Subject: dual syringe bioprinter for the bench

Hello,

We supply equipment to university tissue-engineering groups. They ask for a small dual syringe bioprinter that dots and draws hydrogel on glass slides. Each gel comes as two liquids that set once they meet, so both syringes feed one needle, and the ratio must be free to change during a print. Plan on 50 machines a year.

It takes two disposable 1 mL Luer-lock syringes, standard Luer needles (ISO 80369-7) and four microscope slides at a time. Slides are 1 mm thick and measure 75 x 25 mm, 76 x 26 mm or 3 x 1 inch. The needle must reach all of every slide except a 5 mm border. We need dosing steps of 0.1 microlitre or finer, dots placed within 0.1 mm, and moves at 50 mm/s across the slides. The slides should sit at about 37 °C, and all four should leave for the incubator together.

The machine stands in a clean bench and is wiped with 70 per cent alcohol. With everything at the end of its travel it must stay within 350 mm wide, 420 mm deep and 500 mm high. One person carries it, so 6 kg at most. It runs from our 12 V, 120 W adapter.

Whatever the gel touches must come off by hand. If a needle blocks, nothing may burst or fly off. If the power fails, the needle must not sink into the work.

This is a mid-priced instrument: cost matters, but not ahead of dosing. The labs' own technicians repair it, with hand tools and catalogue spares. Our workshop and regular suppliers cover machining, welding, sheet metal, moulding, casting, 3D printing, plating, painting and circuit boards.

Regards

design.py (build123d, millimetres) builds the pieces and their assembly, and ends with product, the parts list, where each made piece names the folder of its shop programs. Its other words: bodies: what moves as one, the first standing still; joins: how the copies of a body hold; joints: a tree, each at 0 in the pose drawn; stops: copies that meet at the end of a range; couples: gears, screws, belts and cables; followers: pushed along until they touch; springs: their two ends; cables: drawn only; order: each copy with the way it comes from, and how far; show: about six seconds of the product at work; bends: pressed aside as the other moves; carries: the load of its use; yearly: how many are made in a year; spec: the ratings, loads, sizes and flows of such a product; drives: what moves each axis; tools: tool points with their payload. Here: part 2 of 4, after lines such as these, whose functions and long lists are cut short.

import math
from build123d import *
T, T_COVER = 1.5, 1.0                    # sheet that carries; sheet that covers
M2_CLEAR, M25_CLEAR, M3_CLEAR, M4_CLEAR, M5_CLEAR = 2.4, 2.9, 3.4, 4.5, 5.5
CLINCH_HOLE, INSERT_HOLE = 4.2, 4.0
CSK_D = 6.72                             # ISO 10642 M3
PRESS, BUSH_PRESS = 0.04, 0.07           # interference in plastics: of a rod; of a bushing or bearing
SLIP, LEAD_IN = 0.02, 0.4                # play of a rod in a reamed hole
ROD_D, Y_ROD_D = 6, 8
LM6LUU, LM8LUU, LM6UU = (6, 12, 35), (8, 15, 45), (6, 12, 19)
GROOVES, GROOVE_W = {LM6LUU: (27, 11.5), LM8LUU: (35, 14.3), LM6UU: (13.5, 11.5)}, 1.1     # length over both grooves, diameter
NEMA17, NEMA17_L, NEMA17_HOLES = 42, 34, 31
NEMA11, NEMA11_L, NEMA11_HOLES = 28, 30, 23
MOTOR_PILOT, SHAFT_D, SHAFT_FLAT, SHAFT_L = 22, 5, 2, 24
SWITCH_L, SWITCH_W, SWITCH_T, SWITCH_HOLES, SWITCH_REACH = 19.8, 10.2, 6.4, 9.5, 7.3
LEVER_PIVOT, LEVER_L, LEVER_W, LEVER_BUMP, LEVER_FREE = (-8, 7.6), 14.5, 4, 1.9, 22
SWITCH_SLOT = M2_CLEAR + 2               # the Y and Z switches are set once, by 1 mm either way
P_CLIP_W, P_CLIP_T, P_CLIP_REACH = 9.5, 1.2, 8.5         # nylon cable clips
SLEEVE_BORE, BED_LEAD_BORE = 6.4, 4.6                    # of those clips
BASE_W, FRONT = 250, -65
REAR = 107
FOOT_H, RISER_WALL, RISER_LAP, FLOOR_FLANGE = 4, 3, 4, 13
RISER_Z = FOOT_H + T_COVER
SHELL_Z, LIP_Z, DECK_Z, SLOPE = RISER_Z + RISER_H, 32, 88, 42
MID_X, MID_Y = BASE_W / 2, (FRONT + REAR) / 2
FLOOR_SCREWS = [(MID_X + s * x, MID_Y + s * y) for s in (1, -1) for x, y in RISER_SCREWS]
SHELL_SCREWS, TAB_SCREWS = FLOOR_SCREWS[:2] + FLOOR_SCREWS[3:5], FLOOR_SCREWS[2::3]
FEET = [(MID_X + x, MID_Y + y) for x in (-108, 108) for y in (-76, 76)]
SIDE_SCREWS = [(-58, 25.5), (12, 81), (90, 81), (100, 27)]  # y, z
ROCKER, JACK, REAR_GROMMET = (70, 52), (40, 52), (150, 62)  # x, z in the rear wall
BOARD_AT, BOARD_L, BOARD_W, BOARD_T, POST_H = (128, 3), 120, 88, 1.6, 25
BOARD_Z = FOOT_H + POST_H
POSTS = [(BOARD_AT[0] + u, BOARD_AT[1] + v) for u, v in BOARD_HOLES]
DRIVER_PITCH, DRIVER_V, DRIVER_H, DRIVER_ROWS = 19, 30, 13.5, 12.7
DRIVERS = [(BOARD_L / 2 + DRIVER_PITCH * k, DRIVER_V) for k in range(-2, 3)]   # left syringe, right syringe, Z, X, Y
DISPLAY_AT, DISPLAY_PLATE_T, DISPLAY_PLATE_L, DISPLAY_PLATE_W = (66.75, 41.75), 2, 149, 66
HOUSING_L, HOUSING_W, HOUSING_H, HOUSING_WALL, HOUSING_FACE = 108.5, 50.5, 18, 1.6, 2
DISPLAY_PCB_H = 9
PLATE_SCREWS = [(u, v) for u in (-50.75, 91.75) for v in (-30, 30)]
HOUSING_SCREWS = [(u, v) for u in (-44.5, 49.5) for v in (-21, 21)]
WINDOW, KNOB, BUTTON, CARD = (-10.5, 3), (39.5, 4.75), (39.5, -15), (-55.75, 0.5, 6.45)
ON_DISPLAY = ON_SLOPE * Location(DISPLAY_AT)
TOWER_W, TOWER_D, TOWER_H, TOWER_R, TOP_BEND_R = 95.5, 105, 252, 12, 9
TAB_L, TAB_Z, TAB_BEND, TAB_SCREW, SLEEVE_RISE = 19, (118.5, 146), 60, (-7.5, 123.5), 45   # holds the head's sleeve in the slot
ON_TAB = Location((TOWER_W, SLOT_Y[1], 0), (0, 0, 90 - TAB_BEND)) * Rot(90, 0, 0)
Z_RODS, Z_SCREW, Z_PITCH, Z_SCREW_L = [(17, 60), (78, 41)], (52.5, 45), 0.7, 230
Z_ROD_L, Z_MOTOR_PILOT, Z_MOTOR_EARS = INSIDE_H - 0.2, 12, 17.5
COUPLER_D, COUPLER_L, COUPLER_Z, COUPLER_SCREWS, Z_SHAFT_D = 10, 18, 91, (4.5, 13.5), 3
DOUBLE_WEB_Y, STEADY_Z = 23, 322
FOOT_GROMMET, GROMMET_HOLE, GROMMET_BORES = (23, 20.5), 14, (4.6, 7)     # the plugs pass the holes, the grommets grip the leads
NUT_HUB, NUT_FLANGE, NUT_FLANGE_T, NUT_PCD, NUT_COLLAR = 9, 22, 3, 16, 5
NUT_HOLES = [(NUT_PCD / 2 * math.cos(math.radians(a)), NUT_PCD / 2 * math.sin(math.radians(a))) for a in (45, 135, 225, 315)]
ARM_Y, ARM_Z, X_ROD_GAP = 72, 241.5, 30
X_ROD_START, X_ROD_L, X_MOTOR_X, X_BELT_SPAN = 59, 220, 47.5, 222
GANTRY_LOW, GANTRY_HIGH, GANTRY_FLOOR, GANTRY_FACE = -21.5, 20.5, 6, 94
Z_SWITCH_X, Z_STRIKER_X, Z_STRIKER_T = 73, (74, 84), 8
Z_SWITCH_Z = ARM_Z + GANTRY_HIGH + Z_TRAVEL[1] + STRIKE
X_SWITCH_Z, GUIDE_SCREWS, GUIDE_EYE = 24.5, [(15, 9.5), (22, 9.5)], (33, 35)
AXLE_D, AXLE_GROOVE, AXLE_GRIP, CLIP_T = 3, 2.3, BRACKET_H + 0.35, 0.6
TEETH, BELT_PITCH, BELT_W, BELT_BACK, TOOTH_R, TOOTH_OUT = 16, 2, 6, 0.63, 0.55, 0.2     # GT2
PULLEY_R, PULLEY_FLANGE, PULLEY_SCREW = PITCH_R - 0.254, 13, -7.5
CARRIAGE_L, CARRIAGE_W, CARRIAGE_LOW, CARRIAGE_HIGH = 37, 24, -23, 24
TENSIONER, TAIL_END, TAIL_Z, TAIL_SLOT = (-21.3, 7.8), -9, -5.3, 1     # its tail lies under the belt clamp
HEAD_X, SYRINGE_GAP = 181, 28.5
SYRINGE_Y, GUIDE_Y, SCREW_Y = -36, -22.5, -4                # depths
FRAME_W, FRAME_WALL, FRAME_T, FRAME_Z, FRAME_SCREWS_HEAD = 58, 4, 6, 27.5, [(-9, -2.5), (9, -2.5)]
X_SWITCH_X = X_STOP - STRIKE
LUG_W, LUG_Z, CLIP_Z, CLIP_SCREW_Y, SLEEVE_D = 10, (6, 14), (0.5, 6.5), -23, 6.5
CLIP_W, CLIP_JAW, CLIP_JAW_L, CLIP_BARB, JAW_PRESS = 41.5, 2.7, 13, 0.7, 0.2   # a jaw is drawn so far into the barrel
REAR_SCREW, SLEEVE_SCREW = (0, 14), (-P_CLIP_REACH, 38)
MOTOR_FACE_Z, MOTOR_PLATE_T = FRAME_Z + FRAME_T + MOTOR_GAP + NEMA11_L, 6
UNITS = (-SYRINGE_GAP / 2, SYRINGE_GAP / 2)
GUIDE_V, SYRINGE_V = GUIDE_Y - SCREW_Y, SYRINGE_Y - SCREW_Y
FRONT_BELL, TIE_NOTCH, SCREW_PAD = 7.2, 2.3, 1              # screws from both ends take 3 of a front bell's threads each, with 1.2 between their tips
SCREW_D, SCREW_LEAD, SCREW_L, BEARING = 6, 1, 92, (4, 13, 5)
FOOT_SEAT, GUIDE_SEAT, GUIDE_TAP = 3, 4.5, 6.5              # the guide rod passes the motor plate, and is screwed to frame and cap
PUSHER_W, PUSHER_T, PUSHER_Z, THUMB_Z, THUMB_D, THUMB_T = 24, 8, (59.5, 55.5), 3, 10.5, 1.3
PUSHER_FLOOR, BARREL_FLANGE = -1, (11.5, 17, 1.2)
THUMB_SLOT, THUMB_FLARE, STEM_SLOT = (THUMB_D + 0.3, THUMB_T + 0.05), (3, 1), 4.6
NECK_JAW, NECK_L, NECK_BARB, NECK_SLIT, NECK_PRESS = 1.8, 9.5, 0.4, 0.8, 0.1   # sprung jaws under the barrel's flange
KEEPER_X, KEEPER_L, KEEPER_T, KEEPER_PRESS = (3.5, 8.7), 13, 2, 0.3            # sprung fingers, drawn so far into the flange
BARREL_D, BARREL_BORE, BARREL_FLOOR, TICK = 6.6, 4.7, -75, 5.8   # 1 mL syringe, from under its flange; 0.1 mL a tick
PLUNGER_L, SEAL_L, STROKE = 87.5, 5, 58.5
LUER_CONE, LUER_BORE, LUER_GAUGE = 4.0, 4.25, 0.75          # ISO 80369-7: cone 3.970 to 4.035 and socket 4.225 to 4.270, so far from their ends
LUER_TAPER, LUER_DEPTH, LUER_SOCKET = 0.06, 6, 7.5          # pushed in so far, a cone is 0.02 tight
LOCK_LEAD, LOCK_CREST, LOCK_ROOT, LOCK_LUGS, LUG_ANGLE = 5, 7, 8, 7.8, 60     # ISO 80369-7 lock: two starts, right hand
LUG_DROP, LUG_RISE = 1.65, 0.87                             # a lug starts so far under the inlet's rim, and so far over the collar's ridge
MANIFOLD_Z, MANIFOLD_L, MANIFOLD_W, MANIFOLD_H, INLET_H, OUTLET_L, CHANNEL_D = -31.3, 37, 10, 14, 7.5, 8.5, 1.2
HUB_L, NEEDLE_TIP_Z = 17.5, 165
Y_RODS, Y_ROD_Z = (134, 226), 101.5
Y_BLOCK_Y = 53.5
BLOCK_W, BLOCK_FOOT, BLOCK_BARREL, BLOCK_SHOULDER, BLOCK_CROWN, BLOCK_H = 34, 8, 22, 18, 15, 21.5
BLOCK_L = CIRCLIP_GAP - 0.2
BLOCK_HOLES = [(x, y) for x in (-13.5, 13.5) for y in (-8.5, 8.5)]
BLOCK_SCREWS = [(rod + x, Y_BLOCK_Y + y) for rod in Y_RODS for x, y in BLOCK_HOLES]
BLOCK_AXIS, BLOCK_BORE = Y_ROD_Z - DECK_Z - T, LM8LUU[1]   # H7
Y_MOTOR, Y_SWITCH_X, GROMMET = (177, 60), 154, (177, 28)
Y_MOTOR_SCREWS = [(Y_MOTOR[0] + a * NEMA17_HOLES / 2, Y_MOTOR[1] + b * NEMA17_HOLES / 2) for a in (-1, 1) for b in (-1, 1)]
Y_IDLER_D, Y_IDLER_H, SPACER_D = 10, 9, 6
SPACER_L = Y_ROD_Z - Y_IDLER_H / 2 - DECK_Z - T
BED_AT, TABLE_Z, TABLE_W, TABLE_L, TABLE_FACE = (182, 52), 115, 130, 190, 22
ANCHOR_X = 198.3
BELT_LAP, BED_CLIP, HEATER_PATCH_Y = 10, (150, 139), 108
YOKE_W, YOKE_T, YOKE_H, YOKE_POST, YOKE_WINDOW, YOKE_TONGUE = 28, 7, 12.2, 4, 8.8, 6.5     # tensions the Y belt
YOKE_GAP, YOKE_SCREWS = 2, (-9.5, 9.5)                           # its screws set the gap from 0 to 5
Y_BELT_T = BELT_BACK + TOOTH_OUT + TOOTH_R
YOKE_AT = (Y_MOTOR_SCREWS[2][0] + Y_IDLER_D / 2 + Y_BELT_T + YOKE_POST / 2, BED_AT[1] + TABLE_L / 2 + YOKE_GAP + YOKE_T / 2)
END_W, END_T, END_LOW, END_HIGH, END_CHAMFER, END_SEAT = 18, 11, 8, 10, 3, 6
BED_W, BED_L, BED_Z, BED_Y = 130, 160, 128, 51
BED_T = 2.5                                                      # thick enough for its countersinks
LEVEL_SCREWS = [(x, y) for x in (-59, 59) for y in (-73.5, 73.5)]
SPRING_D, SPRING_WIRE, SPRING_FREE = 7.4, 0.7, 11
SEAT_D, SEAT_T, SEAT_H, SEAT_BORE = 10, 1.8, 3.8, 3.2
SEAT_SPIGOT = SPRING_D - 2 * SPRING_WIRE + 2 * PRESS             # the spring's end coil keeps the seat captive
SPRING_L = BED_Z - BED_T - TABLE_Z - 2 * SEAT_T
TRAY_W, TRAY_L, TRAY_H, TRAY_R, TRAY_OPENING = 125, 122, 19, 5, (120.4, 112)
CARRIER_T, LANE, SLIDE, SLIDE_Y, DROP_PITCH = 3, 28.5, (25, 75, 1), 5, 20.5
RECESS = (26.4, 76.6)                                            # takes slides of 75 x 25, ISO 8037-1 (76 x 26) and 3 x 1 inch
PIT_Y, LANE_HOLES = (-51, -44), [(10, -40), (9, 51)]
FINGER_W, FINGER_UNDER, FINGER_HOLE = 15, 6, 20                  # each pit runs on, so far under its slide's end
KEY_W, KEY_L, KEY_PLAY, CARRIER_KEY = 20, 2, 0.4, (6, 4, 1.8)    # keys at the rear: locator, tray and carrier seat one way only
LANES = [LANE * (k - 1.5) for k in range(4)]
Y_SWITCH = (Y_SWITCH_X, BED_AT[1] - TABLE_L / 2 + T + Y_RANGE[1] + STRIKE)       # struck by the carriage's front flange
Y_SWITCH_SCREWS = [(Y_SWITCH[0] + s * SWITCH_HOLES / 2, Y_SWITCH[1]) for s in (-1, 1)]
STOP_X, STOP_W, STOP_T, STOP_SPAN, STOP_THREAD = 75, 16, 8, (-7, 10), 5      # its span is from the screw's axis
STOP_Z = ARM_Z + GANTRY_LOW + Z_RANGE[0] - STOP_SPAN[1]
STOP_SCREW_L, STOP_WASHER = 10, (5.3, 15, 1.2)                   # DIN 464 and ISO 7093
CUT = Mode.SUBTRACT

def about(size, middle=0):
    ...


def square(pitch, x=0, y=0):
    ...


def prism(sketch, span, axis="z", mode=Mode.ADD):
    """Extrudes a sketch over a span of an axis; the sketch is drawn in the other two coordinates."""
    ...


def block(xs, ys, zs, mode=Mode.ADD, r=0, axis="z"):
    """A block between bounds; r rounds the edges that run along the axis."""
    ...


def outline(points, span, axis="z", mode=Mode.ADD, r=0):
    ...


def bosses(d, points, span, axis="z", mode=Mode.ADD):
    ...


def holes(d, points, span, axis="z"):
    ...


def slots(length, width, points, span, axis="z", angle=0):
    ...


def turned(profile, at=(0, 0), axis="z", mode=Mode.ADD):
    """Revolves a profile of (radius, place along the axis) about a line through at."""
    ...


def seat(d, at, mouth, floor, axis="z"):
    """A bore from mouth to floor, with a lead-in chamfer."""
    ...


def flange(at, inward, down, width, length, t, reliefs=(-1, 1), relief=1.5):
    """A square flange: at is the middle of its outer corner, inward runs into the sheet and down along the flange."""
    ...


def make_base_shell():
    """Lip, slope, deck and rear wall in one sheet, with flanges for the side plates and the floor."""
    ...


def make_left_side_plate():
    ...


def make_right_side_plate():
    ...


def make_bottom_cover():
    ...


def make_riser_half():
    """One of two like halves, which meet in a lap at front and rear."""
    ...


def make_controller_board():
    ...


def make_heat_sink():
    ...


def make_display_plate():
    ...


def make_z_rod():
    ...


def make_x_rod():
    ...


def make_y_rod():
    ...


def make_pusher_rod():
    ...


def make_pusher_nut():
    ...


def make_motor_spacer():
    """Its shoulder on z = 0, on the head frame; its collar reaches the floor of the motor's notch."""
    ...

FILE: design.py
def make_barrel_clip():
    """Butts on the frame's wall; each sprung outer jaw presses a barrel back and inward into its seat."""
    front, back, r, half = SYRINGE_Y - 4, -CARRIAGE_W / 2 - FRAME_WALL, BARREL_D / 2, JAW_PRESS / 2
    with BuildPart() as p:
        block(about(CLIP_W), (front, back), CLIP_Z, r=2)
        for u in UNITS:
            side = math.copysign(1, u)
            holes(BARREL_D - JAW_PRESS, [(u - side * half, SYRINGE_Y + half)], CLIP_Z)
            mouth = [(-r, SYRINGE_Y + half), (-r, SYRINGE_Y - 2), (-r - 1, front), (r + 0.5, front), (r - CLIP_BARB, SYRINGE_Y - 2), (r - CLIP_BARB, SYRINGE_Y + half)]
            outline([(u + side * x, y) for x, y in mouth], CLIP_Z, mode=CUT)
            slots(CLIP_JAW_L, 2.8, [(side * (CLIP_W / 2 - CLIP_JAW - 1.4), SYRINGE_Y + 0.5 + CLIP_JAW_L / 2)], CLIP_Z, angle=90)
            holes(5, [(u, GUIDE_Y)], CLIP_Z)                                      # for the key of the guide rod's screw
        holes(M2_CLEAR, [(0, CLIP_SCREW_Y)], CLIP_Z)
    return p.part


def make_motor_plate():
    """On the motor's face (NEMA 11): steadies the guide rod, snaps round the barrel's neck and presses its flange down."""
    top, v, r = MOTOR_PLATE_T, SYRINGE_V, BARREL_D / 2
    plate, front, root, barb = (0, top), v - 5, v + KEEPER_L, r - NECK_BARB
    nose, under = top + BARREL_FLANGE[2] - KEEPER_PRESS, top + BARREL_FLANGE[2] + 0.3
    finger = [(root + 4, top), (root + 4, under + KEEPER_T), (v - 3.5, under + KEEPER_T), (v - 3.5, under + 1), (v - 0.5, nose), (v + 0.5, nose),
              (v + 2.5, under), (root, under), (root, top)]
    with BuildPart() as p:
        block(about(NEMA11), (front, NEMA11 / 2), plate, r=1)
        bosses(4.8, square(NEMA11_HOLES), (top, top + SCREW_PAD))
        seat(MOTOR_PILOT + 0.2, (0, 0), 0, 2.2)
        holes(SCREW_D + 2, [(0, 0)], plate)
        holes(M25_CLEAR, square(NEMA11_HOLES), (0, top + SCREW_PAD))
        seat(ROD_D + SLIP, (0, GUIDE_V), top, 0)
        holes(BARREL_D - NECK_PRESS, [(0, v + NECK_PRESS / 2)], plate)
        outline([(-barb, v - 0.5), (-barb, v - 3), (-r - 0.5, front), (r + 0.5, front), (barb, v - 3), (barb, v - 0.5)], plate, mode=CUT)
        for side in (-1, 1):
            inner = r - 0.3 - NECK_SLIT / 2
            slots(NECK_L, NECK_SLIT, [(side * inner, v + NECK_L / 2)], plate, angle=90)
            slots(2 * NECK_L, NECK_SLIT, [(side * (inner + NECK_JAW + NECK_SLIT), v)], plate, angle=90)
            outline(finger, sorted(side * x for x in KEEPER_X), "x")
    return p.part


def make_pusher():
    front, body = SYRINGE_V - 5.5, (0, PUSHER_T)
    (low, high), (run, flare) = (THUMB_Z, THUMB_Z + THUMB_SLOT[1]), THUMB_FLARE
    with BuildPart() as p:
        block(about(PUSHER_W), (front, PUSHER_W / 2), body)
        fillet(p.edges().filter_by(Axis.Z).group_by(Axis.Y)[0], 7)
        fillet(p.edges().filter_by(Axis.Z).group_by(Axis.Y)[-1], 4)
        fillet(p.faces().sort_by(Axis.Z)[-1].edges(), 0.6)
        bosses(15, [(0, GUIDE_V)], (PUSHER_FLOOR - 1.5, 0))                        # the bushing's shoulder
        seat(LM6UU[1] - BUSH_PRESS, (0, GUIDE_V), PUSHER_T, PUSHER_FLOOR)
        holes(ROD_D + 2, [(0, GUIDE_V)], (PUSHER_FLOOR - 1.5, 0))
        seat(NUT_HUB + 0.2, (0, 0), PUSHER_T, 0)
        holes(M25_CLEAR, NUT_HOLES, body)
        holes(5.4, NUT_HOLES, (0, 2.5))
        for width, span in ((THUMB_SLOT[0], (low, high)), (STEM_SLOT, (0, low))):  # T-slot for the thumb disc, flared at its mouth
            slots(16 + width, width, [(0, SYRINGE_V - 8)], span, angle=90)
        outline([(front, low - flare), (front + run, low), (front + run, high), (front, high + flare)], about(THUMB_SLOT[0]), "x", CUT)
    return p.part


def make_top_cap():
    with BuildPart() as p:
        block(about(PUSHER_W), (GUIDE_V - 7.5, 13), (0, PUSHER_T), r=10)
        fillet(p.faces().sort_by(Axis.Z)[-1].edges(), 0.8)
        seat(ROD_D + SLIP, (0, GUIDE_V), 0, GUIDE_SEAT)
        with Locations((0, GUIDE_V, PUSHER_T)):
            CounterSinkHole(M3_CLEAR / 2, CSK_D / 2, counter_sink_angle=90)
        seat(BEARING[1] - BUSH_PRESS, (0, 0), 0, BEARING[2])
        holes(9, [(0, 0)], (0, BEARING[2] + 1))
    return p.part


def luer(depth):
    """Radius of the Luer cone at that distance from its tip."""
    return (LUER_CONE + LUER_TAPER * (depth - LUER_GAUGE)) / 2


def luer_socket(depth):
    """Radius of the Luer socket at that distance from its mouth."""
    return (LUER_BORE - LUER_TAPER * (depth - LUER_GAUGE)) / 2


def lock_thread(section, x, z, angle):
    """Both starts of a Luer lock's thread about a line through x: a section of (radius, half width) rises from z through that angle."""
    with BuildLine() as path:
        Helix(LOCK_LEAD, LOCK_LEAD * angle / 360, LOCK_CREST / 2)
    with BuildSketch(Plane.XZ) as s:
        Polygon(*[(r, -w) for r, w in section], *section[::-1], align=None)
    ridge = sweep(s.sketch, path.line, is_frenet=True, mode=Mode.PRIVATE)
    for start in (0, 180):
        add(Location((x, 0, z), (0, 0, start - LUG_ANGLE / 2)) * ridge)


def make_manifold():
    """Two female Luer-lock inlets, a Y channel and one male Luer-lock outlet."""
    top, fork, knee = MANIFOLD_H + INLET_H, 1.2, 9.3
    rim, root = LUER_DEPTH - OUTLET_L, LOCK_ROOT / 2                              # of the needle's hub; of the outlet's collar
    with BuildPart() as p:
        block(about(MANIFOLD_L), about(MANIFOLD_W), (0, MANIFOLD_H))
        fillet(p.edges(), 1.8)
        bosses(6.4, [(u, 0) for u in UNITS], (MANIFOLD_H - 1, top))
        turned([(0, 0), (luer(OUTLET_L), 0), (luer(0), -OUTLET_L), (0, -OUTLET_L)])
        turned([(0, 1.5), (5.5, 1.5), (5.5, rim - 2.9), (5.2, rim - 3.2), (root, rim - 3.2), (root, 0), (0, 0)])   # lock collar
        lock_thread([(LOCK_CREST / 2, 0.25), (root + 0.15, 0.575)], 0, rim - LUG_DROP - LUG_RISE, 300)
        holes(CHANNEL_D, [(0, 0)], (-OUTLET_L, fork))
        with Locations((0, 0, fork), *[(u, 0, knee) for u in UNITS]):
            Sphere(CHANNEL_D / 2 + 0.15, mode=CUT)
        for u in UNITS:
            lock_thread([(3.1, 0.8), (LOCK_LUGS / 2, 0.4)], u, top - LUG_DROP, LUG_ANGLE)
            turned([(0, top), (luer_socket(0), top), (luer_socket(LUER_SOCKET), top - LUER_SOCKET),
                    (CHANNEL_D / 2, top - LUER_SOCKET - 1), (CHANNEL_D / 2, knee), (0, knee)], (u, 0), mode=CUT)
            branch = Vector(u, 0, knee - fork)
            with BuildSketch(Plane((0, 0, fork), z_dir=branch)) as bore:
                Circle(CHANNEL_D / 2 - 0.05)
            extrude(bore.sketch, branch.length, mode=CUT)
    return p.part


# ================================================================ bed
def make_y_motor_plate():
    (x, y), sheet = Y_MOTOR, (0, T)
    left, right = Y_RODS[0] - BLOCK_W / 2, Y_RODS[1] + BLOCK_W / 2
    near, far = about(BLOCK_L, Y_BLOCK_Y)
    corners = [(left, near), (143, near), (143, 22), (166, 22), (166, near), (right, near), (right, far), (x + 23, far), (x + 23, y + 24),
               (x - 23, y + 24), (x - 23, far), (left, far)]
    with BuildPart() as p:
        outline([(u - x, v - y) for u, v in corners], sheet, r=2)
        holes(MOTOR_PILOT + 0.2, [(0, 0)], sheet)                                 # NEMA 17
        holes(M3_CLEAR, [(u - x, v - y) for u, v in Y_MOTOR_SCREWS + BLOCK_SCREWS], sheet)
        slots(SWITCH_SLOT, M2_CLEAR, [(u - x, v - y) for u, v in Y_SWITCH_SCREWS], sheet, angle=90)
    return p.part


def make_bearing_block():
    """Pillow block for an LM8LUU bushing; the levelling screws pass over its shoulders."""
    foot, barrel, ys = BLOCK_W / 2, BLOCK_BARREL / 2, about(BLOCK_L)
    with BuildPart() as p:
        block((-foot, foot), ys, (0, BLOCK_FOOT))
        block((-barrel, barrel), ys, (BLOCK_FOOT, BLOCK_SHOULDER))
        block(about(BLOCK_CROWN), ys, (BLOCK_SHOULDER, BLOCK_H))
        seat(BLOCK_BORE, (0, BLOCK_AXIS), ys[0], ys[1], "y")
        holes(3, BLOCK_HOLES, (0, BLOCK_FOOT))
    return p.part


def end_block_outline():
    w, c = END_W / 2, END_CHAMFER
    return [(-w, END_HIGH), (w, END_HIGH), (w, c - END_LOW), (w - c, -END_LOW), (c - w, -END_LOW), (-w, c - END_LOW)]


def make_rod_end_block():
    """Its back on y = 0, against the carriage's flange; the rod's seat is blind."""
    with BuildPart() as p:
        outline(end_block_outline(), (0, END_T), "y")
        seat(Y_ROD_D + SLIP, (0, 0), END_T, END_T - END_SEAT, "y")
        holes(4, [(0, 0)], (0, END_T), "y")
        holes(3, [(0, END_T - END_SEAT / 2)], (-END_LOW, 0))
    return p.part


def make_idler_spacer():
    with BuildPart() as p:
        bosses(SPACER_D, [(0, 0)], (0, SPACER_L))
        holes(3.2, [(0, 0)], (0, SPACER_L))
    return p.part


def make_bed_carriage():
    x, y, top = TABLE_W / 2, TABLE_L / 2, (-T, 0)
    rod_z, bar = Y_ROD_Z - TABLE_Z, ANCHOR_X - BED_AT[0]
    with BuildPart() as p:
        block((-x + 2 * T, x - 2 * T), (-y + 2 * T, y - 2 * T), top)
        for way in (-1, 1):
            face = (way * y, way * (y - T))
            flange((0, way * y, 0), (0, -way, 0), (0, 0, -1), TABLE_W - 4 * T - 1, 6, T, ())
            outline([(-x, -3.5), (x, -3.5), (x, 4 - TABLE_FACE), (x - 4, -TABLE_FACE), (4 - x, -TABLE_FACE), (-x, 4 - TABLE_FACE)], face, "y")
            flange((way * x, 0, 0), (-way, 0, 0), (0, 0, -1), TABLE_L - 4 * T - 1, 10, T, ())
            holes(M4_CLEAR, [(rod - BED_AT[0], rod_z) for rod in Y_RODS], face, "y")
        for side in (-1, 1):                                                     # the belt's front end is looped round the bar between these
            block(about(2.3, bar + side * 2.15), (-y, T - y), about(7.6, rod_z), CUT)
        block(about(YOKE_WINDOW, YOKE_AT[0] - BED_AT[0]), (y - T, y), about(YOKE_H + 0.4, rod_z), CUT)     # guides the yoke
        holes(CLINCH_HOLE, [(u, v + BED_Y - BED_AT[1]) for u, v in LEVEL_SCREWS], top)
        holes(CLINCH_HOLE, [(BED_CLIP[0] - BED_AT[0], BED_CLIP[1] - BED_AT[1])], top)
    return p.part


def make_belt_yoke():
    """The Y belt's rear end is looped round its post; the belt's pull seats it on two set screws, which jack it off the carriage's flange.
    Two tongues guide it in the flange's window."""
    front, inside, screws = -YOKE_T / 2, about(BELT_W + 2.2), [(x, 0) for x in YOKE_SCREWS]
    with BuildPart() as p:
        block(about(YOKE_W), about(YOKE_T), about(YOKE_H), r=1)
        block(about(YOKE_WINDOW - 0.4), (front - YOKE_TONGUE, 0), about(YOKE_H), r=1)
        block(about(YOKE_WINDOW), (front - YOKE_TONGUE, YOKE_T / 2), inside, CUT)
        bosses(YOKE_POST, [(0, 0)], inside)
        holes(INSERT_HOLE, screws, (front, front + 5), "y")
        holes(M3_CLEAR, screws, about(YOKE_T), "y")
    return p.part


def make_bed_plate():
    with BuildPart() as p:
        block(about(BED_W), about(BED_L), (-BED_T, 0), r=1)
        block(about(KEY_W + 2 * KEY_PLAY), about(2 * (KEY_L + KEY_PLAY), BED_L / 2), (-BED_T, 0), CUT, r=0.5)
        with Locations(*LEVEL_SCREWS):
            CounterSinkHole(M3_CLEAR / 2, CSK_D / 2, counter_sink_angle=90)
    return p.part


def make_spring_seat():
    with BuildPart() as p:
        bosses(SEAT_D, [(0, 0)], (0, SEAT_T))
        bosses(SEAT_SPIGOT, [(0, 0)], (0, SEAT_H))
        chamfer(p.faces().sort_by(Axis.Z)[-1].edges(), LEAD_IN)
        holes(SEAT_BORE, [(0, 0)], (0, SEAT_H))
    return p.part


def make_bed_spring():
    with BuildPart() as p:
        bosses(SPRING_D, [(0, 0)], (0, SPRING_L))
        holes(SPRING_D - 2 * SPRING_WIRE, [(0, 0)], (0, SPRING_L))
    return p.part


def make_tray_locator():
    """A frame on the bed; its lips hang over the four edges and its corners leave the levelling screws free."""
    plate, lip, gap = (0, 2), 2, 0.3
    with BuildPart() as p:
        block(about(138), about(134), plate, r=4)
        block(about(110), about(BED_L + 2 * (gap + lip)), plate, r=3)
        fillet([e for e in p.edges().filter_by(Axis.Z) if abs(e.center().X) < 56 and abs(e.center().Y) < 68], 2)
        for way in (-1, 1):
            block(about(100), (way * (BED_L / 2 + gap), way * (BED_L / 2 + gap + lip)), (-3.4, 0))
            block((way * (BED_W / 2 + gap), way * (BED_W / 2 + gap + lip)), about(60), (-2, 0))
        block(about(TRAY_W + 0.6), about(TRAY_L + 0.6), plate, CUT, r=2)
        block(about(KEY_W), (BED_L / 2 - KEY_L, BED_L / 2 + gap), (-BED_T, 0))     # keys into the bed plate and the tray
        block(about(KEY_W), (TRAY_L / 2 - KEY_L, TRAY_L / 2 + gap), plate)
    return p.part


def make_tray():
    ledge, notch = TRAY_H - CARRIER_T - 0.4, TRAY_L / 2 - KEY_L - KEY_PLAY
    with BuildPart() as p:
        block(about(TRAY_W), about(TRAY_L), (0, TRAY_H), r=TRAY_R)
        chamfer(p.faces().sort_by(Axis.Z)[0].edges(), 0.5)
        block(about(TRAY_OPENING[0]), about(TRAY_OPENING[1]), (ledge, TRAY_H), CUT, r=1)
        block(about(TRAY_OPENING[0] - 3), about(TRAY_OPENING[1] - 3), (1.2, ledge), CUT, r=2)
        for x in LANES:                                                          # shallow notches in the rim, one at each end of a lane
            block(about(16, x), about(TRAY_OPENING[1] + 4), (TRAY_H - 1, TRAY_H), CUT)
        block(about(CARRIER_KEY[0]), (TRAY_OPENING[1] / 2 - CARRIER_KEY[1], TRAY_OPENING[1] / 2), (1.2, ledge + CARRIER_KEY[2]))
        outline([(notch, 0), (TRAY_L / 2, 0), (TRAY_L / 2, 5), (notch, 2.4)], about(KEY_W + 2 * KEY_PLAY), "x", CUT)   # takes the locator's key
    return p.part


def make_slide_carrier():
    """Four lanes, each with a recess for a slide and a finger pit that runs under the slide's front end.
    The full carrier is carried in its tray; the empty one is lifted out by the holes under the slides."""
    length, end, pit = TRAY_OPENING[1] - 0.6, SLIDE_Y - RECESS[1] / 2, (0.8, CARRIER_T)
    with BuildPart() as p:
        block(about(TRAY_OPENING[0] - 0.6), about(length), (0, CARRIER_T), r=1)
        for x in LANES:
            block(about(RECESS[0], x), about(RECESS[1], SLIDE_Y), (CARRIER_T - SLIDE[2], CARRIER_T), CUT)
            block(about(RECESS[0], x), PIT_Y, pit, CUT)
            block(about(FINGER_W, x), (PIT_Y[0], end + FINGER_UNDER), pit, CUT, r=3)
            holes(FINGER_HOLE, [(x, SLIDE_Y)], (0, CARRIER_T))
            holes(2.5, [(x + u, v) for u, v in LANE_HOLES], (0, CARRIER_T))
        for x in (-LANE, 0, LANE):
            block(about(1.2, x), about(length), (CARRIER_T, CARRIER_T + 0.4))
        wide, deep, high = CARRIER_KEY
        block(about(wide + 2 * KEY_PLAY), (TRAY_OPENING[1] / 2 - deep - KEY_PLAY, length / 2), (0, high + 0.2), CUT)   # takes the tray's key
    return p.part


# ================================================================ bought parts
PAN_HEADS = {2: (4, 1.6), 2.2: (4.2, 1.8), 2.5: (5, 2.1), 2.9: (5.5, 2.4), 3: (5.6, 2.4)}


def hex_socket(across, span):
    with BuildSketch() as s:
        RegularPolygon(across / 2, 6, major_radius=False)
    prism(s.sketch, span, mode=CUT)


def shank(d, length, pointed=False):
    tip, run = (0.1 * d, 0.8 * d) if pointed else (0.38 * d, 0.12 * d)
    return [(0, -length), (tip, -length), (d / 2, run - length)]


def make_pan_screw(d, length, pointed=False):
    head, high = PAN_HEADS[d]
    with BuildPart() as p:
        turned([*shank(d, length, pointed), (d / 2, 0), (head / 2, 0), (head / 2, 0.45 * high), (0.42 * head, 0.8 * high), (0.29 * head, high), (0, high)])
        for a, b in ((0.52, 0.13), (0.13, 0.52)):
            block(about(a * head), about(b * head), (0.42 * high, high), CUT)
    return p.part


def make_washer_head_screw(length):
    with BuildPart() as p:
        turned([*shank(4, length), (2, 0), (4, 0), (4, 0.7), (3.2, 0.9), (3.2, 1.8), (2.7, 2.7), (1.8, 3.1), (0, 3.1)])
        for a, b in ((4.2, 1), (1, 4.2)):
            block(about(a), about(b), (1.3, 3.1), CUT)
    return p.part


def make_button_screw(length):
    with BuildPart() as p:
        turned([*shank(3, length), (1.5, 0), (2.85, 0), (2.85, 0.25), (2.3, 1.05), (1.3, 1.65), (0, 1.65)])
        hex_socket(2, (0.6, 1.65))
    return p.part


def make_countersunk_screw(length):
    with BuildPart() as p:
        turned([*shank(3, length), (1.5, 1.5 - CSK_D / 2), (CSK_D / 2, 0), (0, 0)])
        hex_socket(2, (-1.3, 0))
    return p.part


def make_set_screw(length):
    with BuildPart() as p:
        turned([*shank(3, length), (1.5, 0), (0, 0)])
        hex_socket(1.5, (-1.2, 0))
    return p.part


def make_thumb_screw():
    """DIN 464 M5 x 10."""
    with BuildPart() as p:
        turned([*shank(STOP_THREAD, STOP_SCREW_L), (STOP_THREAD / 2, 0), (5, 0), (5, 7.5), (9.6, 7.5), (10, 7.9), (10, 11.1), (9.6, 11.5), (0, 11.5)])
        with BuildSketch() as knurl:
            with PolarLocations(10, 36):
                Rectangle(0.7, 0.7, rotation=45)
        prism(knurl.sketch, (7.5, 11.5), mode=CUT)
    return p.part


def make_nut(d, across, high):
    with BuildPart() as p:
        with BuildSketch():
            RegularPolygon(across / 2, 6, major_radius=False)
            Circle(d / 2, mode=CUT)
        extrude(amount=high)
    return p.part


def make_ring(bore, outside, span):
    with BuildPart() as p:
        bosses(outside, [(0, 0)], span)
        holes(bore, [(0, 0)], span)
    return p.part


def make_clinch_nut():
    with BuildPart() as p:
        turned([(1.5, -0.9), (CLINCH_HOLE / 2, -0.9), (CLINCH_HOLE / 2, 0), (3.15, 0), (3.15, 1.5), (1.5, 1.5)])
    return p.part


def make_e_clip():
    with BuildPart() as p:
        bosses(6, [(0, 0)], (0, CLIP_T))
        holes(AXLE_GROOVE, [(0, 0)], (0, CLIP_T))
        block((0, 3), about(1.95), (0, CLIP_T), CUT)
    return p.part


def make_circlip():
    """DIN 471, 15 x 1, as it sits in its groove, with its lugs toward +y."""
    groove = GROOVES[LM8LUU][1]
    with BuildPart() as p:
        bosses(groove + 3.4, [(0, -0.5)], (0, 1))
        block(about(8.4), (5, groove / 2 + 3.6), (0, 1), r=1.5)
        holes(groove, [(0, 0)], (0, 1))
        holes(1.7, [(x, groove / 2 + 1.7) for x in (-2.4, 2.4)], (0, 1))
        block(about(1.4), (0, groove), (0, 1), CUT)
    return p.part


def make_threaded_rod():
    with BuildPart() as p:
        turned([*shank(4, Z_SCREW_L), (2, 0), (0, 0)])
    return p.part


def make_foot():
    with BuildPart() as p:
        turned([(0, -FOOT_H), (5, -FOOT_H), (6, -FOOT_H + 1), (6, 0), (0, 0)])
    return p.part


def make_grommet(bore):
    r = GROMMET_HOLE / 2
    with BuildPart() as p:
        turned([(bore / 2, 1.2), (r + 1.5, 1.2), (r + 1.5, 0), (r, 0), (r, -T), (r + 1.5, -T), (r + 1.5, -T - 1.2), (bore / 2, -T - 1.2)])
    return p.part

def make_p_clip(bore):
    """Its screw hole on the z axis and its foot on z = 0; the loop lies along y."""
    loop, foot = (P_CLIP_REACH, bore / 2 + P_CLIP_T), (0, 2 * P_CLIP_T)
    with BuildPart() as p:
        block((-P_CLIP_W / 2, P_CLIP_REACH), about(P_CLIP_W), foot)
        fillet(p.edges().filter_by(Axis.Z).group_by(Axis.X)[0], 4)
        bosses(bore + 2 * P_CLIP_T, [loop], about(P_CLIP_W), "y")
        holes(bore, [loop], about(P_CLIP_W), "y")
        holes(M3_CLEAR, [(0, 0)], foot)
    return p.part


def make_bushing(sizes):
    d, outer, length = sizes
    (over, groove), r, side = GROOVES[sizes], outer / 2, []
    for z in ((length - over) / 2, (length + over) / 2 - GROOVE_W):
        side += [(r, z), (groove / 2, z), (groove / 2, z + GROOVE_W), (r, z + GROOVE_W)]
    with BuildPart() as p:
        turned([(d / 2 + 0.005, 0), (r - 0.3, 0), (r, 0.3), *side, (r, length - 0.3), (r - 0.3, length), (d / 2 + 0.005, length)])
    return p.part


def stepper_case(size, length, pitch, thread, shaft):
    """A hybrid stepper with its face on z = 0 and its socket toward +y."""
    with BuildPart() as p:
        block(about(size), about(size), (-length, 0))
        chamfer(p.edges().filter_by(Axis.Z), size / 14)
        for z in (-0.24 * length, -0.76 * length):                               # seams of the end bells
            with BuildSketch() as seam:
                Rectangle(size + 1, size + 1)
                Rectangle(size - 0.4, size - 0.4, mode=CUT)
            prism(seam.sketch, about(0.4, z), mode=CUT)
        bosses(MOTOR_PILOT, [(0, 0)], (0, 2))
        block(about(12), (size / 2, size / 2 + 5), (-length + 1, -length + 6.5))
        holes(size * 0.55 + 0.4, [(0, 0)], (-length + 4, -4))
        holes(shaft + 0.04, [(0, 0)], (-4, 2))
        holes(thread, square(pitch), (-5.5, 0))
        if size == NEMA11:                                                       # its tie screws pass from notches in the rear bell to the front one
            holes(thread, square(pitch), (-FRONT_BELL, 0))
            holes(thread + 0.2, square(pitch), (-length, -FRONT_BELL))
            for x, y in square(size):
                block(about(10.4, x), about(10.4, y), (-length, TIE_NOTCH - length), CUT, r=2.7)
    return p.part


def make_belt_motor():
    return stepper_case(NEMA17, NEMA17_L, NEMA17_HOLES, 3, SHAFT_D)


def make_belt_motor_rotor():
    with BuildPart() as p:
        bosses(NEMA17 * 0.55, [(0, 0)], (-NEMA17_L + 4.05, -4.05))
        turned([(0, -5), (SHAFT_D / 2, -5), (SHAFT_D / 2, SHAFT_L - 0.4), (SHAFT_D / 2 - 0.4, SHAFT_L), (0, SHAFT_L)])
        block((SHAFT_FLAT, SHAFT_D), about(SHAFT_D), (3, SHAFT_L), CUT)
    return p.part


def make_syringe_motor():
    return stepper_case(NEMA11, NEMA11_L, NEMA11_HOLES, 2.5, SCREW_D)


def make_lead_screw():
    """Rotor and M6 x 1 screw in one, with a journal for the top bearing."""
    journal, shoulder, top = BEARING[0] / 2, SCREW_L - 0.5, SCREW_L + BEARING[2] + 0.4
    with BuildPart() as p:
        bosses(NEMA11 * 0.55, [(0, 0)], (-NEMA11_L + 4.05, -4.05))
        turned([(0, -5), (SCREW_D / 2, -5), (SCREW_D / 2, shoulder), (journal, shoulder), (journal, top - 0.4), (journal - 0.4, top), (0, top)])
    return p.part


def make_z_motor():
    ears = [(s * Z_MOTOR_EARS, s * Z_MOTOR_EARS) for s in (-1, 1)]
    with BuildPart() as p:
        bosses(42, [(0, 0)], (-22, 0))
        with BuildSketch():
            SlotCenterToCenter(math.dist(*ears), 7, rotation=45)
        extrude(amount=-0.8)
        bosses(Z_MOTOR_PILOT, [(0, 0)], (0, T))
        block(about(10), (-25, -20), (-18, -11))
        holes(22.4, [(0, 0)], (-19, -3))
        holes(Z_SHAFT_D + 0.04, [(0, 0)], (-3, T))
        holes(M3_CLEAR, ears, (-1, 0))
    return p.part


def make_z_rotor():
    top = COUPLER_Z + COUPLER_L / 2 - DECK_Z
    with BuildPart() as p:
        bosses(22, [(0, 0)], (-18.95, -3.05))
        bosses(Z_SHAFT_D - 0.01, [(0, 0)], (-4, top))
        block((1.2, 3), about(3), (4, top), CUT)
    return p.part


def toothed_wheel():
    """Sixteen GT2 grooves between two flanges."""
    with BuildSketch() as s:
        Circle(PULLEY_R)
        with PolarLocations(PULLEY_R - TOOTH_OUT, TEETH):
            Circle(TOOTH_R + 0.05, mode=CUT)
    prism(s.sketch, about(BELT_W + 1))
    for way in (-1, 1):
        bosses(PULLEY_FLANGE, [(0, 0)], (way * 3.5, way * 4.3))


def make_pulley():
    with BuildPart() as p:
        toothed_wheel()
        bosses(PULLEY_FLANGE, [(0, 0)], (-10.5, -4.3))
        holes(SHAFT_D + 0.01, [(0, 0)], (-10.5, 4.3))
        holes(3, [(0, PULLEY_SCREW)], (0, PULLEY_FLANGE), "x")
    return p.part


def make_x_idler():
    with BuildPart() as p:
        toothed_wheel()
        holes(5.04, [(0, 0)], about(9))
    return p.part


def make_y_idler():
    r = Y_IDLER_D / 2
    with BuildPart() as p:
        turned([(2.52, -4.2), (r + 1.2, -4.2), (r + 1.2, -3.5), (r, -3.5), (r, 3.5), (r + 1.2, 3.5), (r + 1.2, 4.2), (2.52, 4.2)])
    return p.part


def belt_tooth_places(start, end, first):
    """Distances along a straight run at which teeth stand, the first at that distance from its start."""
    return [first + k * BELT_PITCH for k in range(int((math.dist(start, end) - first) / BELT_PITCH) + 1)]


def make_x_belt():
    r, count = PULLEY_R - TOOTH_OUT, X_BELT_SPAN // BELT_PITCH
    with BuildPart() as p:
        with BuildSketch() as s:
            with Locations((X_BELT_SPAN / 2, 0)):
                SlotCenterToCenter(X_BELT_SPAN, 2 * (PULLEY_R + BELT_BACK))
                SlotCenterToCenter(X_BELT_SPAN, 2 * PULLEY_R + 0.02, mode=CUT)
                with GridLocations(BELT_PITCH, 2 * r, count + 1, 2):
                    Circle(TOOTH_R)
            for x, start in ((0, 90), (X_BELT_SPAN, 270)):
                with Locations((x, 0)):
                    with PolarLocations(r, TEETH // 2 - 1, start + 360 / TEETH, 180 - 360 / TEETH):
                        Circle(TOOTH_R)
        prism(s.sketch, about(BELT_W))
    return p.part


def y_belt_half(length, post=None):
    """From the far side of the motor's pulley, round one idler and along +y to a loop round the carriage's bar or the yoke's post."""
    idler, back = Vector(NEMA17_HOLES / 2, NEMA17_HOLES / 2), Y_IDLER_D / 2 + 0.01
    land = back + BELT_BACK
    turn = 45 + math.degrees(math.asin((PULLEY_R + land) / idler.length))
    polar = lambda r, a: Vector(r * math.cos(math.radians(a)), r * math.sin(math.radians(a)))
    bar, neck = Vector(ANCHOR_X - Y_MOTOR[0], length), length - (8.5 if post else 4.3)

    def side(out):
        on_pulley = [polar(PULLEY_R + 0.01 + out, 180 - turn * k / 2) for k in range(3)]
        on_idler = [idler + polar(land - 0.01 - out, -turn * k / 2) for k in (2, 1, 0)]
        return on_pulley, on_idler, Vector(on_idler[2].X, neck)

    with BuildSketch() as s:
        with BuildLine():
            sides = [side(0), side(BELT_BACK - 0.01)]
            for on_pulley, on_idler, end in sides:
                ThreePointArc(*on_pulley)
                Line(on_pulley[2], on_idler[0])
                ThreePointArc(*on_idler)
                Line(on_idler[2], end)
            Line(sides[0][0][0], sides[1][0][0])
            Line(sides[0][2], sides[1][2])
        make_face()
        on_pulley, on_idler, end = side(-TOOTH_OUT)
        wrap = int(turn * TEETH / 360)
        teeth = [polar(PULLEY_R - TOOTH_OUT, 180 - k * 360 / TEETH) for k in range(wrap + 1)]
        run = (on_idler[0] - on_pulley[2]).normalized()
        first = BELT_PITCH * (wrap + 1 - turn * TEETH / 360)
        teeth += [on_pulley[2] + run * d for d in belt_tooth_places(on_pulley[2], on_idler[0], first)]
        teeth += [idler + polar(land + TOOTH_OUT, -turn * k / 4) for k in (0.5, 1.5, 2.5, 3.5)]
        teeth += [on_idler[2] + Vector(0, d) for d in belt_tooth_places(on_idler[2], end - Vector(0, BELT_LAP + 1), 1.2)]
        with Locations(*teeth):
            Circle(TOOTH_R)
        x = idler.X + back
        lap = [(x, neck), (x, neck - BELT_LAP), (x + 2, neck - BELT_LAP), (x + 2, neck)]     # the end lies back on the run, tooth in tooth
        if post:
            centre = Vector(post, length)
            inside, outside = (centre + polar(r, -28) for r in (YOKE_POST / 2, YOKE_POST / 2 + Y_BELT_T))
            Polygon(*lap, (outside.X, outside.Y), (x, length), align=None)
            with Locations(centre):
                Circle(YOKE_POST / 2 + Y_BELT_T)
                Circle(YOKE_POST / 2, mode=CUT)
            Polygon((x + Y_BELT_T, neck + 2), (inside.X, inside.Y), (x + Y_BELT_T, length), align=None, mode=CUT)
        else:
            Polygon(*lap, (bar.X + 1.7, length - 1), (bar.X + 1.7, length + 1.4), (bar.X - 1.7, length + 1.4), (bar.X - 1.7, length - 1), align=None)
            Polygon((bar.X, neck + 1), (bar.X + 1.05, length - 1), (bar.X + 1.05, length + T / 2), (bar.X - 1.05, length + T / 2),
                    (bar.X - 1.05, length - 1), align=None, mode=CUT)
    return s.sketch


ANCHOR_Y = BED_AT[1] - (TABLE_L - T) / 2
BELT_TIES = (ANCHOR_Y + 7, YOKE_AT[1] - 10.5)


def make_y_belt():
    with BuildPart() as p:
        prism(y_belt_half(YOKE_AT[1] - Y_MOTOR[1], YOKE_AT[0] - Y_MOTOR[0]), about(BELT_W))
        prism(y_belt_half(Y_MOTOR[1] - ANCHOR_Y).mirror(Plane.XZ), about(BELT_W))
    return p.part


def make_cable_tie():
    with BuildPart() as p:
        block((-0.8, 2.8), about(2.5), about(BELT_W + 1.6), r=0.6, axis="y")
        block((2.6, 6), about(4), about(4), r=0.5)
        block((0, 2), about(4), about(BELT_W), CUT)
    return p.part


def make_tensioner():
    """Torsion spring: a coil behind the belt, a hook across its teeth, a tail in the carriage."""
    wire, hook, tail, end = 0.8, (-7.2, -4.15), -1.9, TAIL_END - TENSIONER[0]
    with BuildPart() as p:
        turned([(1.5, -3.4), (2.3, -3.4), (2.3, 3.4), (1.5, 3.4)])
        outline([(0, -2.3), (0, -1.5), (hook[0], hook[1] + wire / 2), (hook[0], hook[1] - wire / 2)], (-4.1, -3.3))
        bosses(wire, [hook], (-4.1, 4.8))
        bosses(wire - 0.1, [(0, tail)], (TAIL_Z, -3))
        bosses(wire, [(tail, TAIL_Z)], (-wire / 2, end + wire / 2), "x")
        bosses(wire - 0.1, [(end, TAIL_Z)], (tail - 3, tail), "y")
    return p.part


def make_limit_switch():
    """Its screw holes lie along x, and its lever is toward +y."""
    with BuildPart() as p:
        block(about(SWITCH_L), (SWITCH_REACH - SWITCH_W, SWITCH_REACH), (0, SWITCH_T))
        for x in (-8, 0, 8):
            block(about(0.6, x), (SWITCH_REACH - SWITCH_W - 3.3, 0), about(2.5, SWITCH_T / 2))
        holes(M2_CLEAR, [(x, 0) for x in about(SWITCH_HOLES)], (0, SWITCH_T))
        bosses(2.6, [LEVER_PIVOT], (0, SWITCH_T))
        holes(2.7, [LEVER_PIVOT], about(LEVER_W + 0.1, SWITCH_T / 2))
        holes(1.04, [LEVER_PIVOT], (0, SWITCH_T))
    return p.part


def make_switch_lever():
    """Along x from its pivot, with a round bump at its end."""
    strip, span = 0.3, about(LEVER_W, SWITCH_T / 2)
    with BuildPart() as p:
        bosses(2 * LEVER_BUMP, [(LEVER_L, 0)], span)
        block((0, LEVER_L), (0, strip), span)
        holes(2 * (LEVER_BUMP - strip), [(LEVER_L, 0)], span)
        block(about(2 * LEVER_BUMP, LEVER_L), (-LEVER_BUMP, 0), span, CUT)
        bosses(1, [(0, 0)], (0.1, SWITCH_T - 0.1))
    return p.part


def make_rocker():
    with BuildPart() as p:
        block(about(19), about(12.7), (-11, 0))
        block(about(21), about(15), (0, 2), r=1)
        outline([(-8.3, 2), (8.3, 2), (8.3, 5.1), (0, 3.1), (-8.3, 3.1)], about(10), "y")
        for way in (-1, 1):
            block(about(0.8, way * 3.5), about(4.8), (-17.1, -11))
            outline([(way * 9.4, -T), (way * 10.1, -T - 0.1), (way * 9.4, -7)], about(4), "y")
    return p.part


def make_jack():
    with BuildPart() as p:
        turned([(0, -13), (3.25, -13), (3.25, -8), (4, -8), (4, 0), (5, 0), (5, 2), (2.85, 2), (2.85, -7), (1, -7), (1, 1), (0, 1)])
    return p.part


def make_driver_chip():
    with BuildPart() as p:
        block(about(5), about(5), (0, 0.9))
    return p.part


def make_driver_module():
    board = (DRIVER_H - 2.5, DRIVER_H - 0.9)
    with BuildPart() as p:
        for x in about(DRIVER_ROWS):
            block(about(2.5, x), about(20.3), (0, board[0]))
        block(about(15.2), about(20.3), board)
        block(about(5), about(5), (board[1], DRIVER_H))
        bosses(1.2, [(x, 2.54 * (k - 3.5)) for x in about(DRIVER_ROWS) for k in range(8)], (board[1], board[1] + 1.4))   # soldered pin ends
        bosses(3, [(0, -7.8)], (board[1], board[1] + 1.5))                        # trimmer for the current
    return p.part


def make_display_board():
    under, over = DISPLAY_PCB_H, DISPLAY_PCB_H + BOARD_T
    with BuildPart() as p:
        block(about(105), about(47), (under, over), r=1.5)
        block(about(12, KNOB[0]), about(12, KNOB[1]), (over, 15.6))
        bosses(7.4, [KNOB], (over, 18.5))
        holes(6.04, [KNOB], (13, 18.5))
        block(about(6, BUTTON[0]), about(6, BUTTON[1]), (over, 14))
        bosses(4.4, [BUTTON], (14, 17.4))
        block((-52.5, -26), about(28, CARD[1]), (6, under))
        block((-52.5, CARD[0] + 16), about(24.1, CARD[1]), (CARD[2] - 0.03, CARD[2] + 2.13), CUT)
        with BuildSketch(Plane.YZ.offset(-52.5)) as mouth:                        # the socket's lead-in
            with Locations((CARD[1], CARD[2] + 1.05)):
                Rectangle(24.8, 2.8)
        extrude(mouth.sketch, 0.6, taper=30, mode=CUT)
        for x in (-4, 20):
            block(about(20, x), about(9), (0.5, under))
        holes(2.6, HOUSING_SCREWS, (under, over))
    return p.part


def make_display_glass():
    with BuildPart() as p:
        block(about(58, WINDOW[0]), about(33, WINDOW[1]), (DISPLAY_PCB_H + BOARD_T, HOUSING_H - HOUSING_FACE - 0.2))
    return p.part


def make_encoder_shaft():
    with BuildPart() as p:
        bosses(6, [(0, 0)], (13, 28))
        block((1.5, 3), about(6), (21, 28), CUT)
    return p.part


def make_knob():
    with BuildPart() as p:
        turned([(0, 19), (12.25, 19), (12.25, 21), (10, 22.5), (9.6, 30.4), (9, 31), (8, 31), (7.8, 30.6), (0, 30.6)])
        holes(6, [(0, 0)], (19, 28))
        block((1.5, 3.2), about(6), (21.5, 28))
        block((-12.25, -11), about(0.8), (20.2, 22.5), CUT)                       # index notch in the skirt
    return p.part


def make_card():
    with BuildPart() as p:
        block(about(32), about(24), (0, 2.1), r=0.8)
    return p.part


def make_heater():
    with BuildPart() as p:
        block(about(108), about(130), (-0.4, 0), r=3)
        block(about(12, BED_CLIP[0] + P_CLIP_REACH - BED_AT[0]), about(10, HEATER_PATCH_Y - BED_Y), (-3.4, -0.4), r=2)
    return p.part


def make_barrel():
    """1 mL Luer-lock barrel, from the underside of its flange."""
    r, bore, floor = BARREL_D / 2, BARREL_BORE / 2, BARREL_FLOOR
    rim, root = MANIFOLD_Z + MANIFOLD_H + INLET_H - MOTOR_FACE_Z - MOTOR_PLATE_T, LOCK_ROOT / 2
    tip = rim - LUER_DEPTH
    with BuildPart() as p:
        turned([(bore, 0), (r, 0), (r, floor), (4.2, floor), (4.7, floor - 1), (4.7, floor - 7), (4.4, floor - 7.7), (root, floor - 7.7),
                (root, floor - 2), (luer(floor - 2 - tip), floor - 2), (luer(0), tip), (0.9, tip), (0.9, floor - 0.8), (bore, floor)])
        lock_thread([(LOCK_CREST / 2, 0.25), (root + 0.15, 0.575)], 0, rim - LUG_DROP - LUG_RISE, 300)
        block(about(BARREL_FLANGE[0]), about(BARREL_FLANGE[1]), (0, BARREL_FLANGE[2]), r=5)
        holes(BARREL_BORE, [(0, 0)], (0, BARREL_FLANGE[2]))
        for k in range(1, 21):
            block((0.8 if k % 2 else -0.6, r), (-r, -r + 0.55), about(0.3, floor + k * TICK / 2), CUT)
    return p.part


def make_plunger():
    """From the underside of its thumb disc."""
    with BuildPart() as p:
        bosses(THUMB_D, [(0, 0)], (0, THUMB_T))
        for a, b in ((4.2, 1), (1, 4.2)):
            block(about(a), about(b), (SEAL_L - PLUNGER_L + 1, 0))
        bosses(4.4, [(0, 0)], (SEAL_L - PLUNGER_L, SEAL_L - PLUNGER_L + 1))
    return p.part


def make_plunger_seal():
    r = BARREL_BORE / 2
    with BuildPart() as p:
        turned([(0, 0), (r, 0), (r, 1.2), (r - 0.3, 1.6), (r - 0.3, 3.4), (r, 3.8), (r, SEAL_L), (0, SEAL_L)])
    return p.part


def make_needle_hub():
    with BuildPart() as p:
        turned([(0, 0), (3.2, 0), (3.2, -2.6), (3, -3.2), (2.8, -11.5), (1.4, -13), (1.2, -HUB_L), (0, -HUB_L)])
        lock_thread([(3.1, 0.8), (LOCK_LUGS / 2, 0.4)], 0, -LUG_DROP, LUG_ANGLE)
        for axis in "xy":                                                        # four ribs on the nose
            outline([(-1.6, -HUB_L + 0.4), (1.6, -HUB_L + 0.4), (2, -12), (-2, -12)], about(0.6), axis)
        turned([(0, 0), (luer_socket(0), 0), (luer_socket(LUER_SOCKET), -LUER_SOCKET), (0.35, -12), (0.35, -HUB_L), (0, -HUB_L)], mode=CUT)
    return p.part


def make_slide():
    with BuildPart() as p:
        block(about(SLIDE[0]), about(SLIDE[1]), (0, SLIDE[2]))
        with BuildSketch(Plane.XZ) as drop:
            with BuildLine():
                Polyline((0, 3.2), (0, 1), (3.7, 1))
                RadiusArc((3.7, 1), (0, 3.2), -4.2)
            make_face()
        dome = revolve(drop.sketch, Axis.Z, mode=Mode.PRIVATE)
        with GridLocations(0, DROP_PITCH, 1, 4):
            add(dome)
    return p.part


# ================================================================ assembly
def at(x, y, z, way=(0, 0, 1)):
    """A place whose own z points that way."""
    return Location((x, y, z), {(0, 0, 1): (0, 0, 0), (0, 0, -1): (180, 0, 0), (1, 0, 0): (0, 90, 0), (-1, 0, 0): (0, -90, 0),
                                (0, 1, 0): (-90, 0, 0), (0, -1, 0): (90, 0, 0)}[way])


UP, DOWN, RIGHT, LEFT, BACK, FORE = (0, 0, 1), (0, 0, -1), (1, 0, 0), (-1, 0, 0), (0, 1, 0), (0, -1, 0)
ARM, HEAD = at(0, 0, ARM_Z), at(HEAD_X, ARM_Y, ARM_Z)
DRIVES = [HEAD * at(u, SCREW_Y, MOTOR_FACE_Z) for u in UNITS]
PUSHERS = [place * at(0, 0, z) for place, z in zip(DRIVES, PUSHER_Z)]
BED, BOARD = at(BED_AT[0], BED_Y, BED_Z), at(*BOARD_AT, BOARD_Z)
X_MOTOR_AT, Y_MOTOR_AT = ARM * at(X_MOTOR_X, ARM_Y, GANTRY_LOW), at(*Y_MOTOR, DECK_Z)
PULLEYS = [at(X_MOTOR_X, ARM_Y, ARM_Z), at(*Y_MOTOR, Y_ROD_Z)]
SWITCHES = [ARM * Location((X_SWITCH_X, ARM_Y, X_SWITCH_Z), (0, 0, -90)), Location((*Y_SWITCH, DECK_Z + T), (0, 0, 180)),
            at(Z_SWITCH_X, DOUBLE_WEB_Y + T, Z_SWITCH_Z, BACK)]
LEVERS = [place * Location(LEVER_PIVOT, LEVER_FREE) for place in SWITCHES]
ENDS = [(x, BED_AT[1] + way * (TABLE_L / 2 - T), way) for way in (-1, 1) for x in Y_RODS]
END_PLACES = [Location((x, y, Y_ROD_Z), (0, 0, 180 * (way > 0))) for x, y, way in ENDS]
SLEEVE_CLIPS = [HEAD * at(*SLEEVE_SCREW, FRAME_Z + FRAME_T), ON_TAB * Location(TAB_SCREW, 90 + SLEEVE_RISE)]
LEAD_CLIP, YOKE = at(*BED_CLIP, TABLE_Z), at(*YOKE_AT, Y_ROD_Z)
STOP = at(STOP_X, TOWER_D - T_COVER, STOP_Z)
HUB_Z = ARM_Z + MANIFOLD_Z - OUTLET_L + LUER_DEPTH

if __name__ == "__main__":
    m3x5, m3x6, m3x8, m3x10, m3x12, m3x20, m3x22 = (make_pan_screw(3, n) for n in (5, 6, 8, 10, 12, 20, 22))
    m2x10, m2x12, m2_nut, sunk, circlip = make_pan_screw(2, 10), make_pan_screw(2, 12), make_nut(2, 4, 1.6), make_countersunk_screw(8), make_circlip()
    m25x8, m25x10, m25x30, tie_screw = (make_pan_screw(2.5, n) for n in (8, 10, 30, 23.5))
    m4x6, m3_nut, grub10 = make_washer_head_screw(6), make_nut(3, 5.5, 2.4), make_set_screw(10)
    st22x13, st22x16 = make_pan_screw(2.2, 13, True), make_pan_screw(2.2, 16, True)
    st29x9, st29x13 = make_pan_screw(2.9, 9.5, True), make_pan_screw(2.9, 13, True)
    button, levelling, grub3, grub4 = make_button_screw(6), make_countersunk_screw(16), make_set_screw(3), make_set_screw(4)
    clinch, post, insert = make_clinch_nut(), make_ring(3, CLINCH_HOLE, (0, POST_H)), make_ring(3, INSERT_HOLE, (-4, 0))
    foot, grommet, sleeve_clip, sink = make_foot(), make_grommet(GROMMET_BORES[0]), make_p_clip(SLEEVE_BORE), make_heat_sink()
    riser, driver, switch, lever = make_riser_half(), make_driver_module(), make_limit_switch(), make_switch_lever()
    driver_chip = make_driver_chip()
    z_rod, x_rod, y_rod, pusher_rod = make_z_rod(), make_x_rod(), make_y_rod(), make_pusher_rod()
    lm6luu, lm8luu, lm6uu = make_bushing(LM6LUU), make_bushing(LM8LUU), make_bushing(LM6UU)
    belt_motor, belt_rotor, pulley = make_belt_motor(), make_belt_motor_rotor(), make_pulley()
    bearing_block, end_block, spacer, tie = make_bearing_block(), make_rod_end_block(), make_idler_spacer(), make_cable_tie()
    y_idler, y_race = make_y_idler(), make_ring(3, 5, about(Y_IDLER_H))
    spring, spring_seat, slide = make_bed_spring(), make_spring_seat(), make_slide()
    syringe_motor, lead_screw, motor_plate = make_syringe_motor(), make_lead_screw(), make_motor_plate()
    pusher, pusher_nut, top_cap, motor_spacer = make_pusher(), make_pusher_nut(), make_top_cap(), make_motor_spacer()
    inner_ring, outer_ring = make_ring(BEARING[0], 6.9, (0, BEARING[2])), make_ring(6.94, BEARING[1], (0, BEARING[2]))
    barrel, plunger, seal = make_barrel(), make_plunger(), make_plunger_seal()

    assembly = Compound(children=[
        at(0, 0, 0) * make_base_shell(),  # Base shell-1
        at(0, 0, 0) * make_left_side_plate(),  # Left side plate-1
        at(BASE_W, 0, 0) * make_right_side_plate(),  # Right side plate-1
        *[at(x, y, z, way) * m3x6 for x, way in ((-T_COVER, LEFT), (BASE_W + T_COVER, RIGHT)) for y, z in SIDE_SCREWS],  # Side screw
        *[at(x, y, z, way) * clinch for x, way in ((T, RIGHT), (BASE_W - T, LEFT)) for y, z in SIDE_SCREWS],  # Shell nut
        *[at(x, y, SHELL_Z + T) * clinch for x, y in SHELL_SCREWS],  # Floor nut
        *[ON_DISPLAY * at(u, v, -T, DOWN) * clinch for u, v in PLATE_SCREWS],  # Display nut
        *[at(x, y, SHELL_Z + T_COVER) * clinch for x, y in TAB_SCREWS],  # Side nut
        at(MID_X, MID_Y, FOOT_H) * make_bottom_cover(),  # Bottom cover-1
        *[Location((MID_X, MID_Y, RISER_Z), (0, 0, turn)) * riser for turn in (0, 180)],  # Riser half
        *[at(x, y, FOOT_H, DOWN) * m3x20 for x, y in FLOOR_SCREWS],  # Floor screw
        *[at(x, y, FOOT_H) * foot for x, y in FEET],  # Foot
        *[at(x, y, FOOT_H) * post for x, y in POSTS],  # Board post
        BOARD * make_controller_board(),  # Controller board-1
        *[at(x, y, BOARD_Z + BOARD_T) * m3x6 for x, y in POSTS],  # Board screw
        *[BOARD * at(u, v, BOARD_T) * driver_chip for u, v in DRIVERS[:2]],  # Driver chip
        *[BOARD * at(u, v, BOARD_T) * driver for u, v in DRIVERS[2:]],  # Driver module
        *[BOARD * at(u, v, BOARD_T + DRIVER_H) * sink for u, v in DRIVERS[2:]],  # Heat sink
        at(ROCKER[0], REAR, ROCKER[1], BACK) * make_rocker(),  # Power switch-1
        at(JACK[0], REAR, JACK[1], BACK) * make_jack(),  # Power jack-1
        at(JACK[0], REAR - T, JACK[1], FORE) * make_nut(8, 13, 4),  # Jack nut-1
        at(*GROMMET, DECK_Z) * grommet,  # Grommet-1
        at(REAR_GROMMET[0], REAR, REAR_GROMMET[1], BACK) * grommet,  # Grommet-2

        ON_DISPLAY * make_display_plate(),  # Display plate-1
        *[ON_DISPLAY * at(u, v, DISPLAY_PLATE_T) * button for u, v in PLATE_SCREWS],  # Display plate screw
        ON_DISPLAY * make_display_board(),  # Display board-1
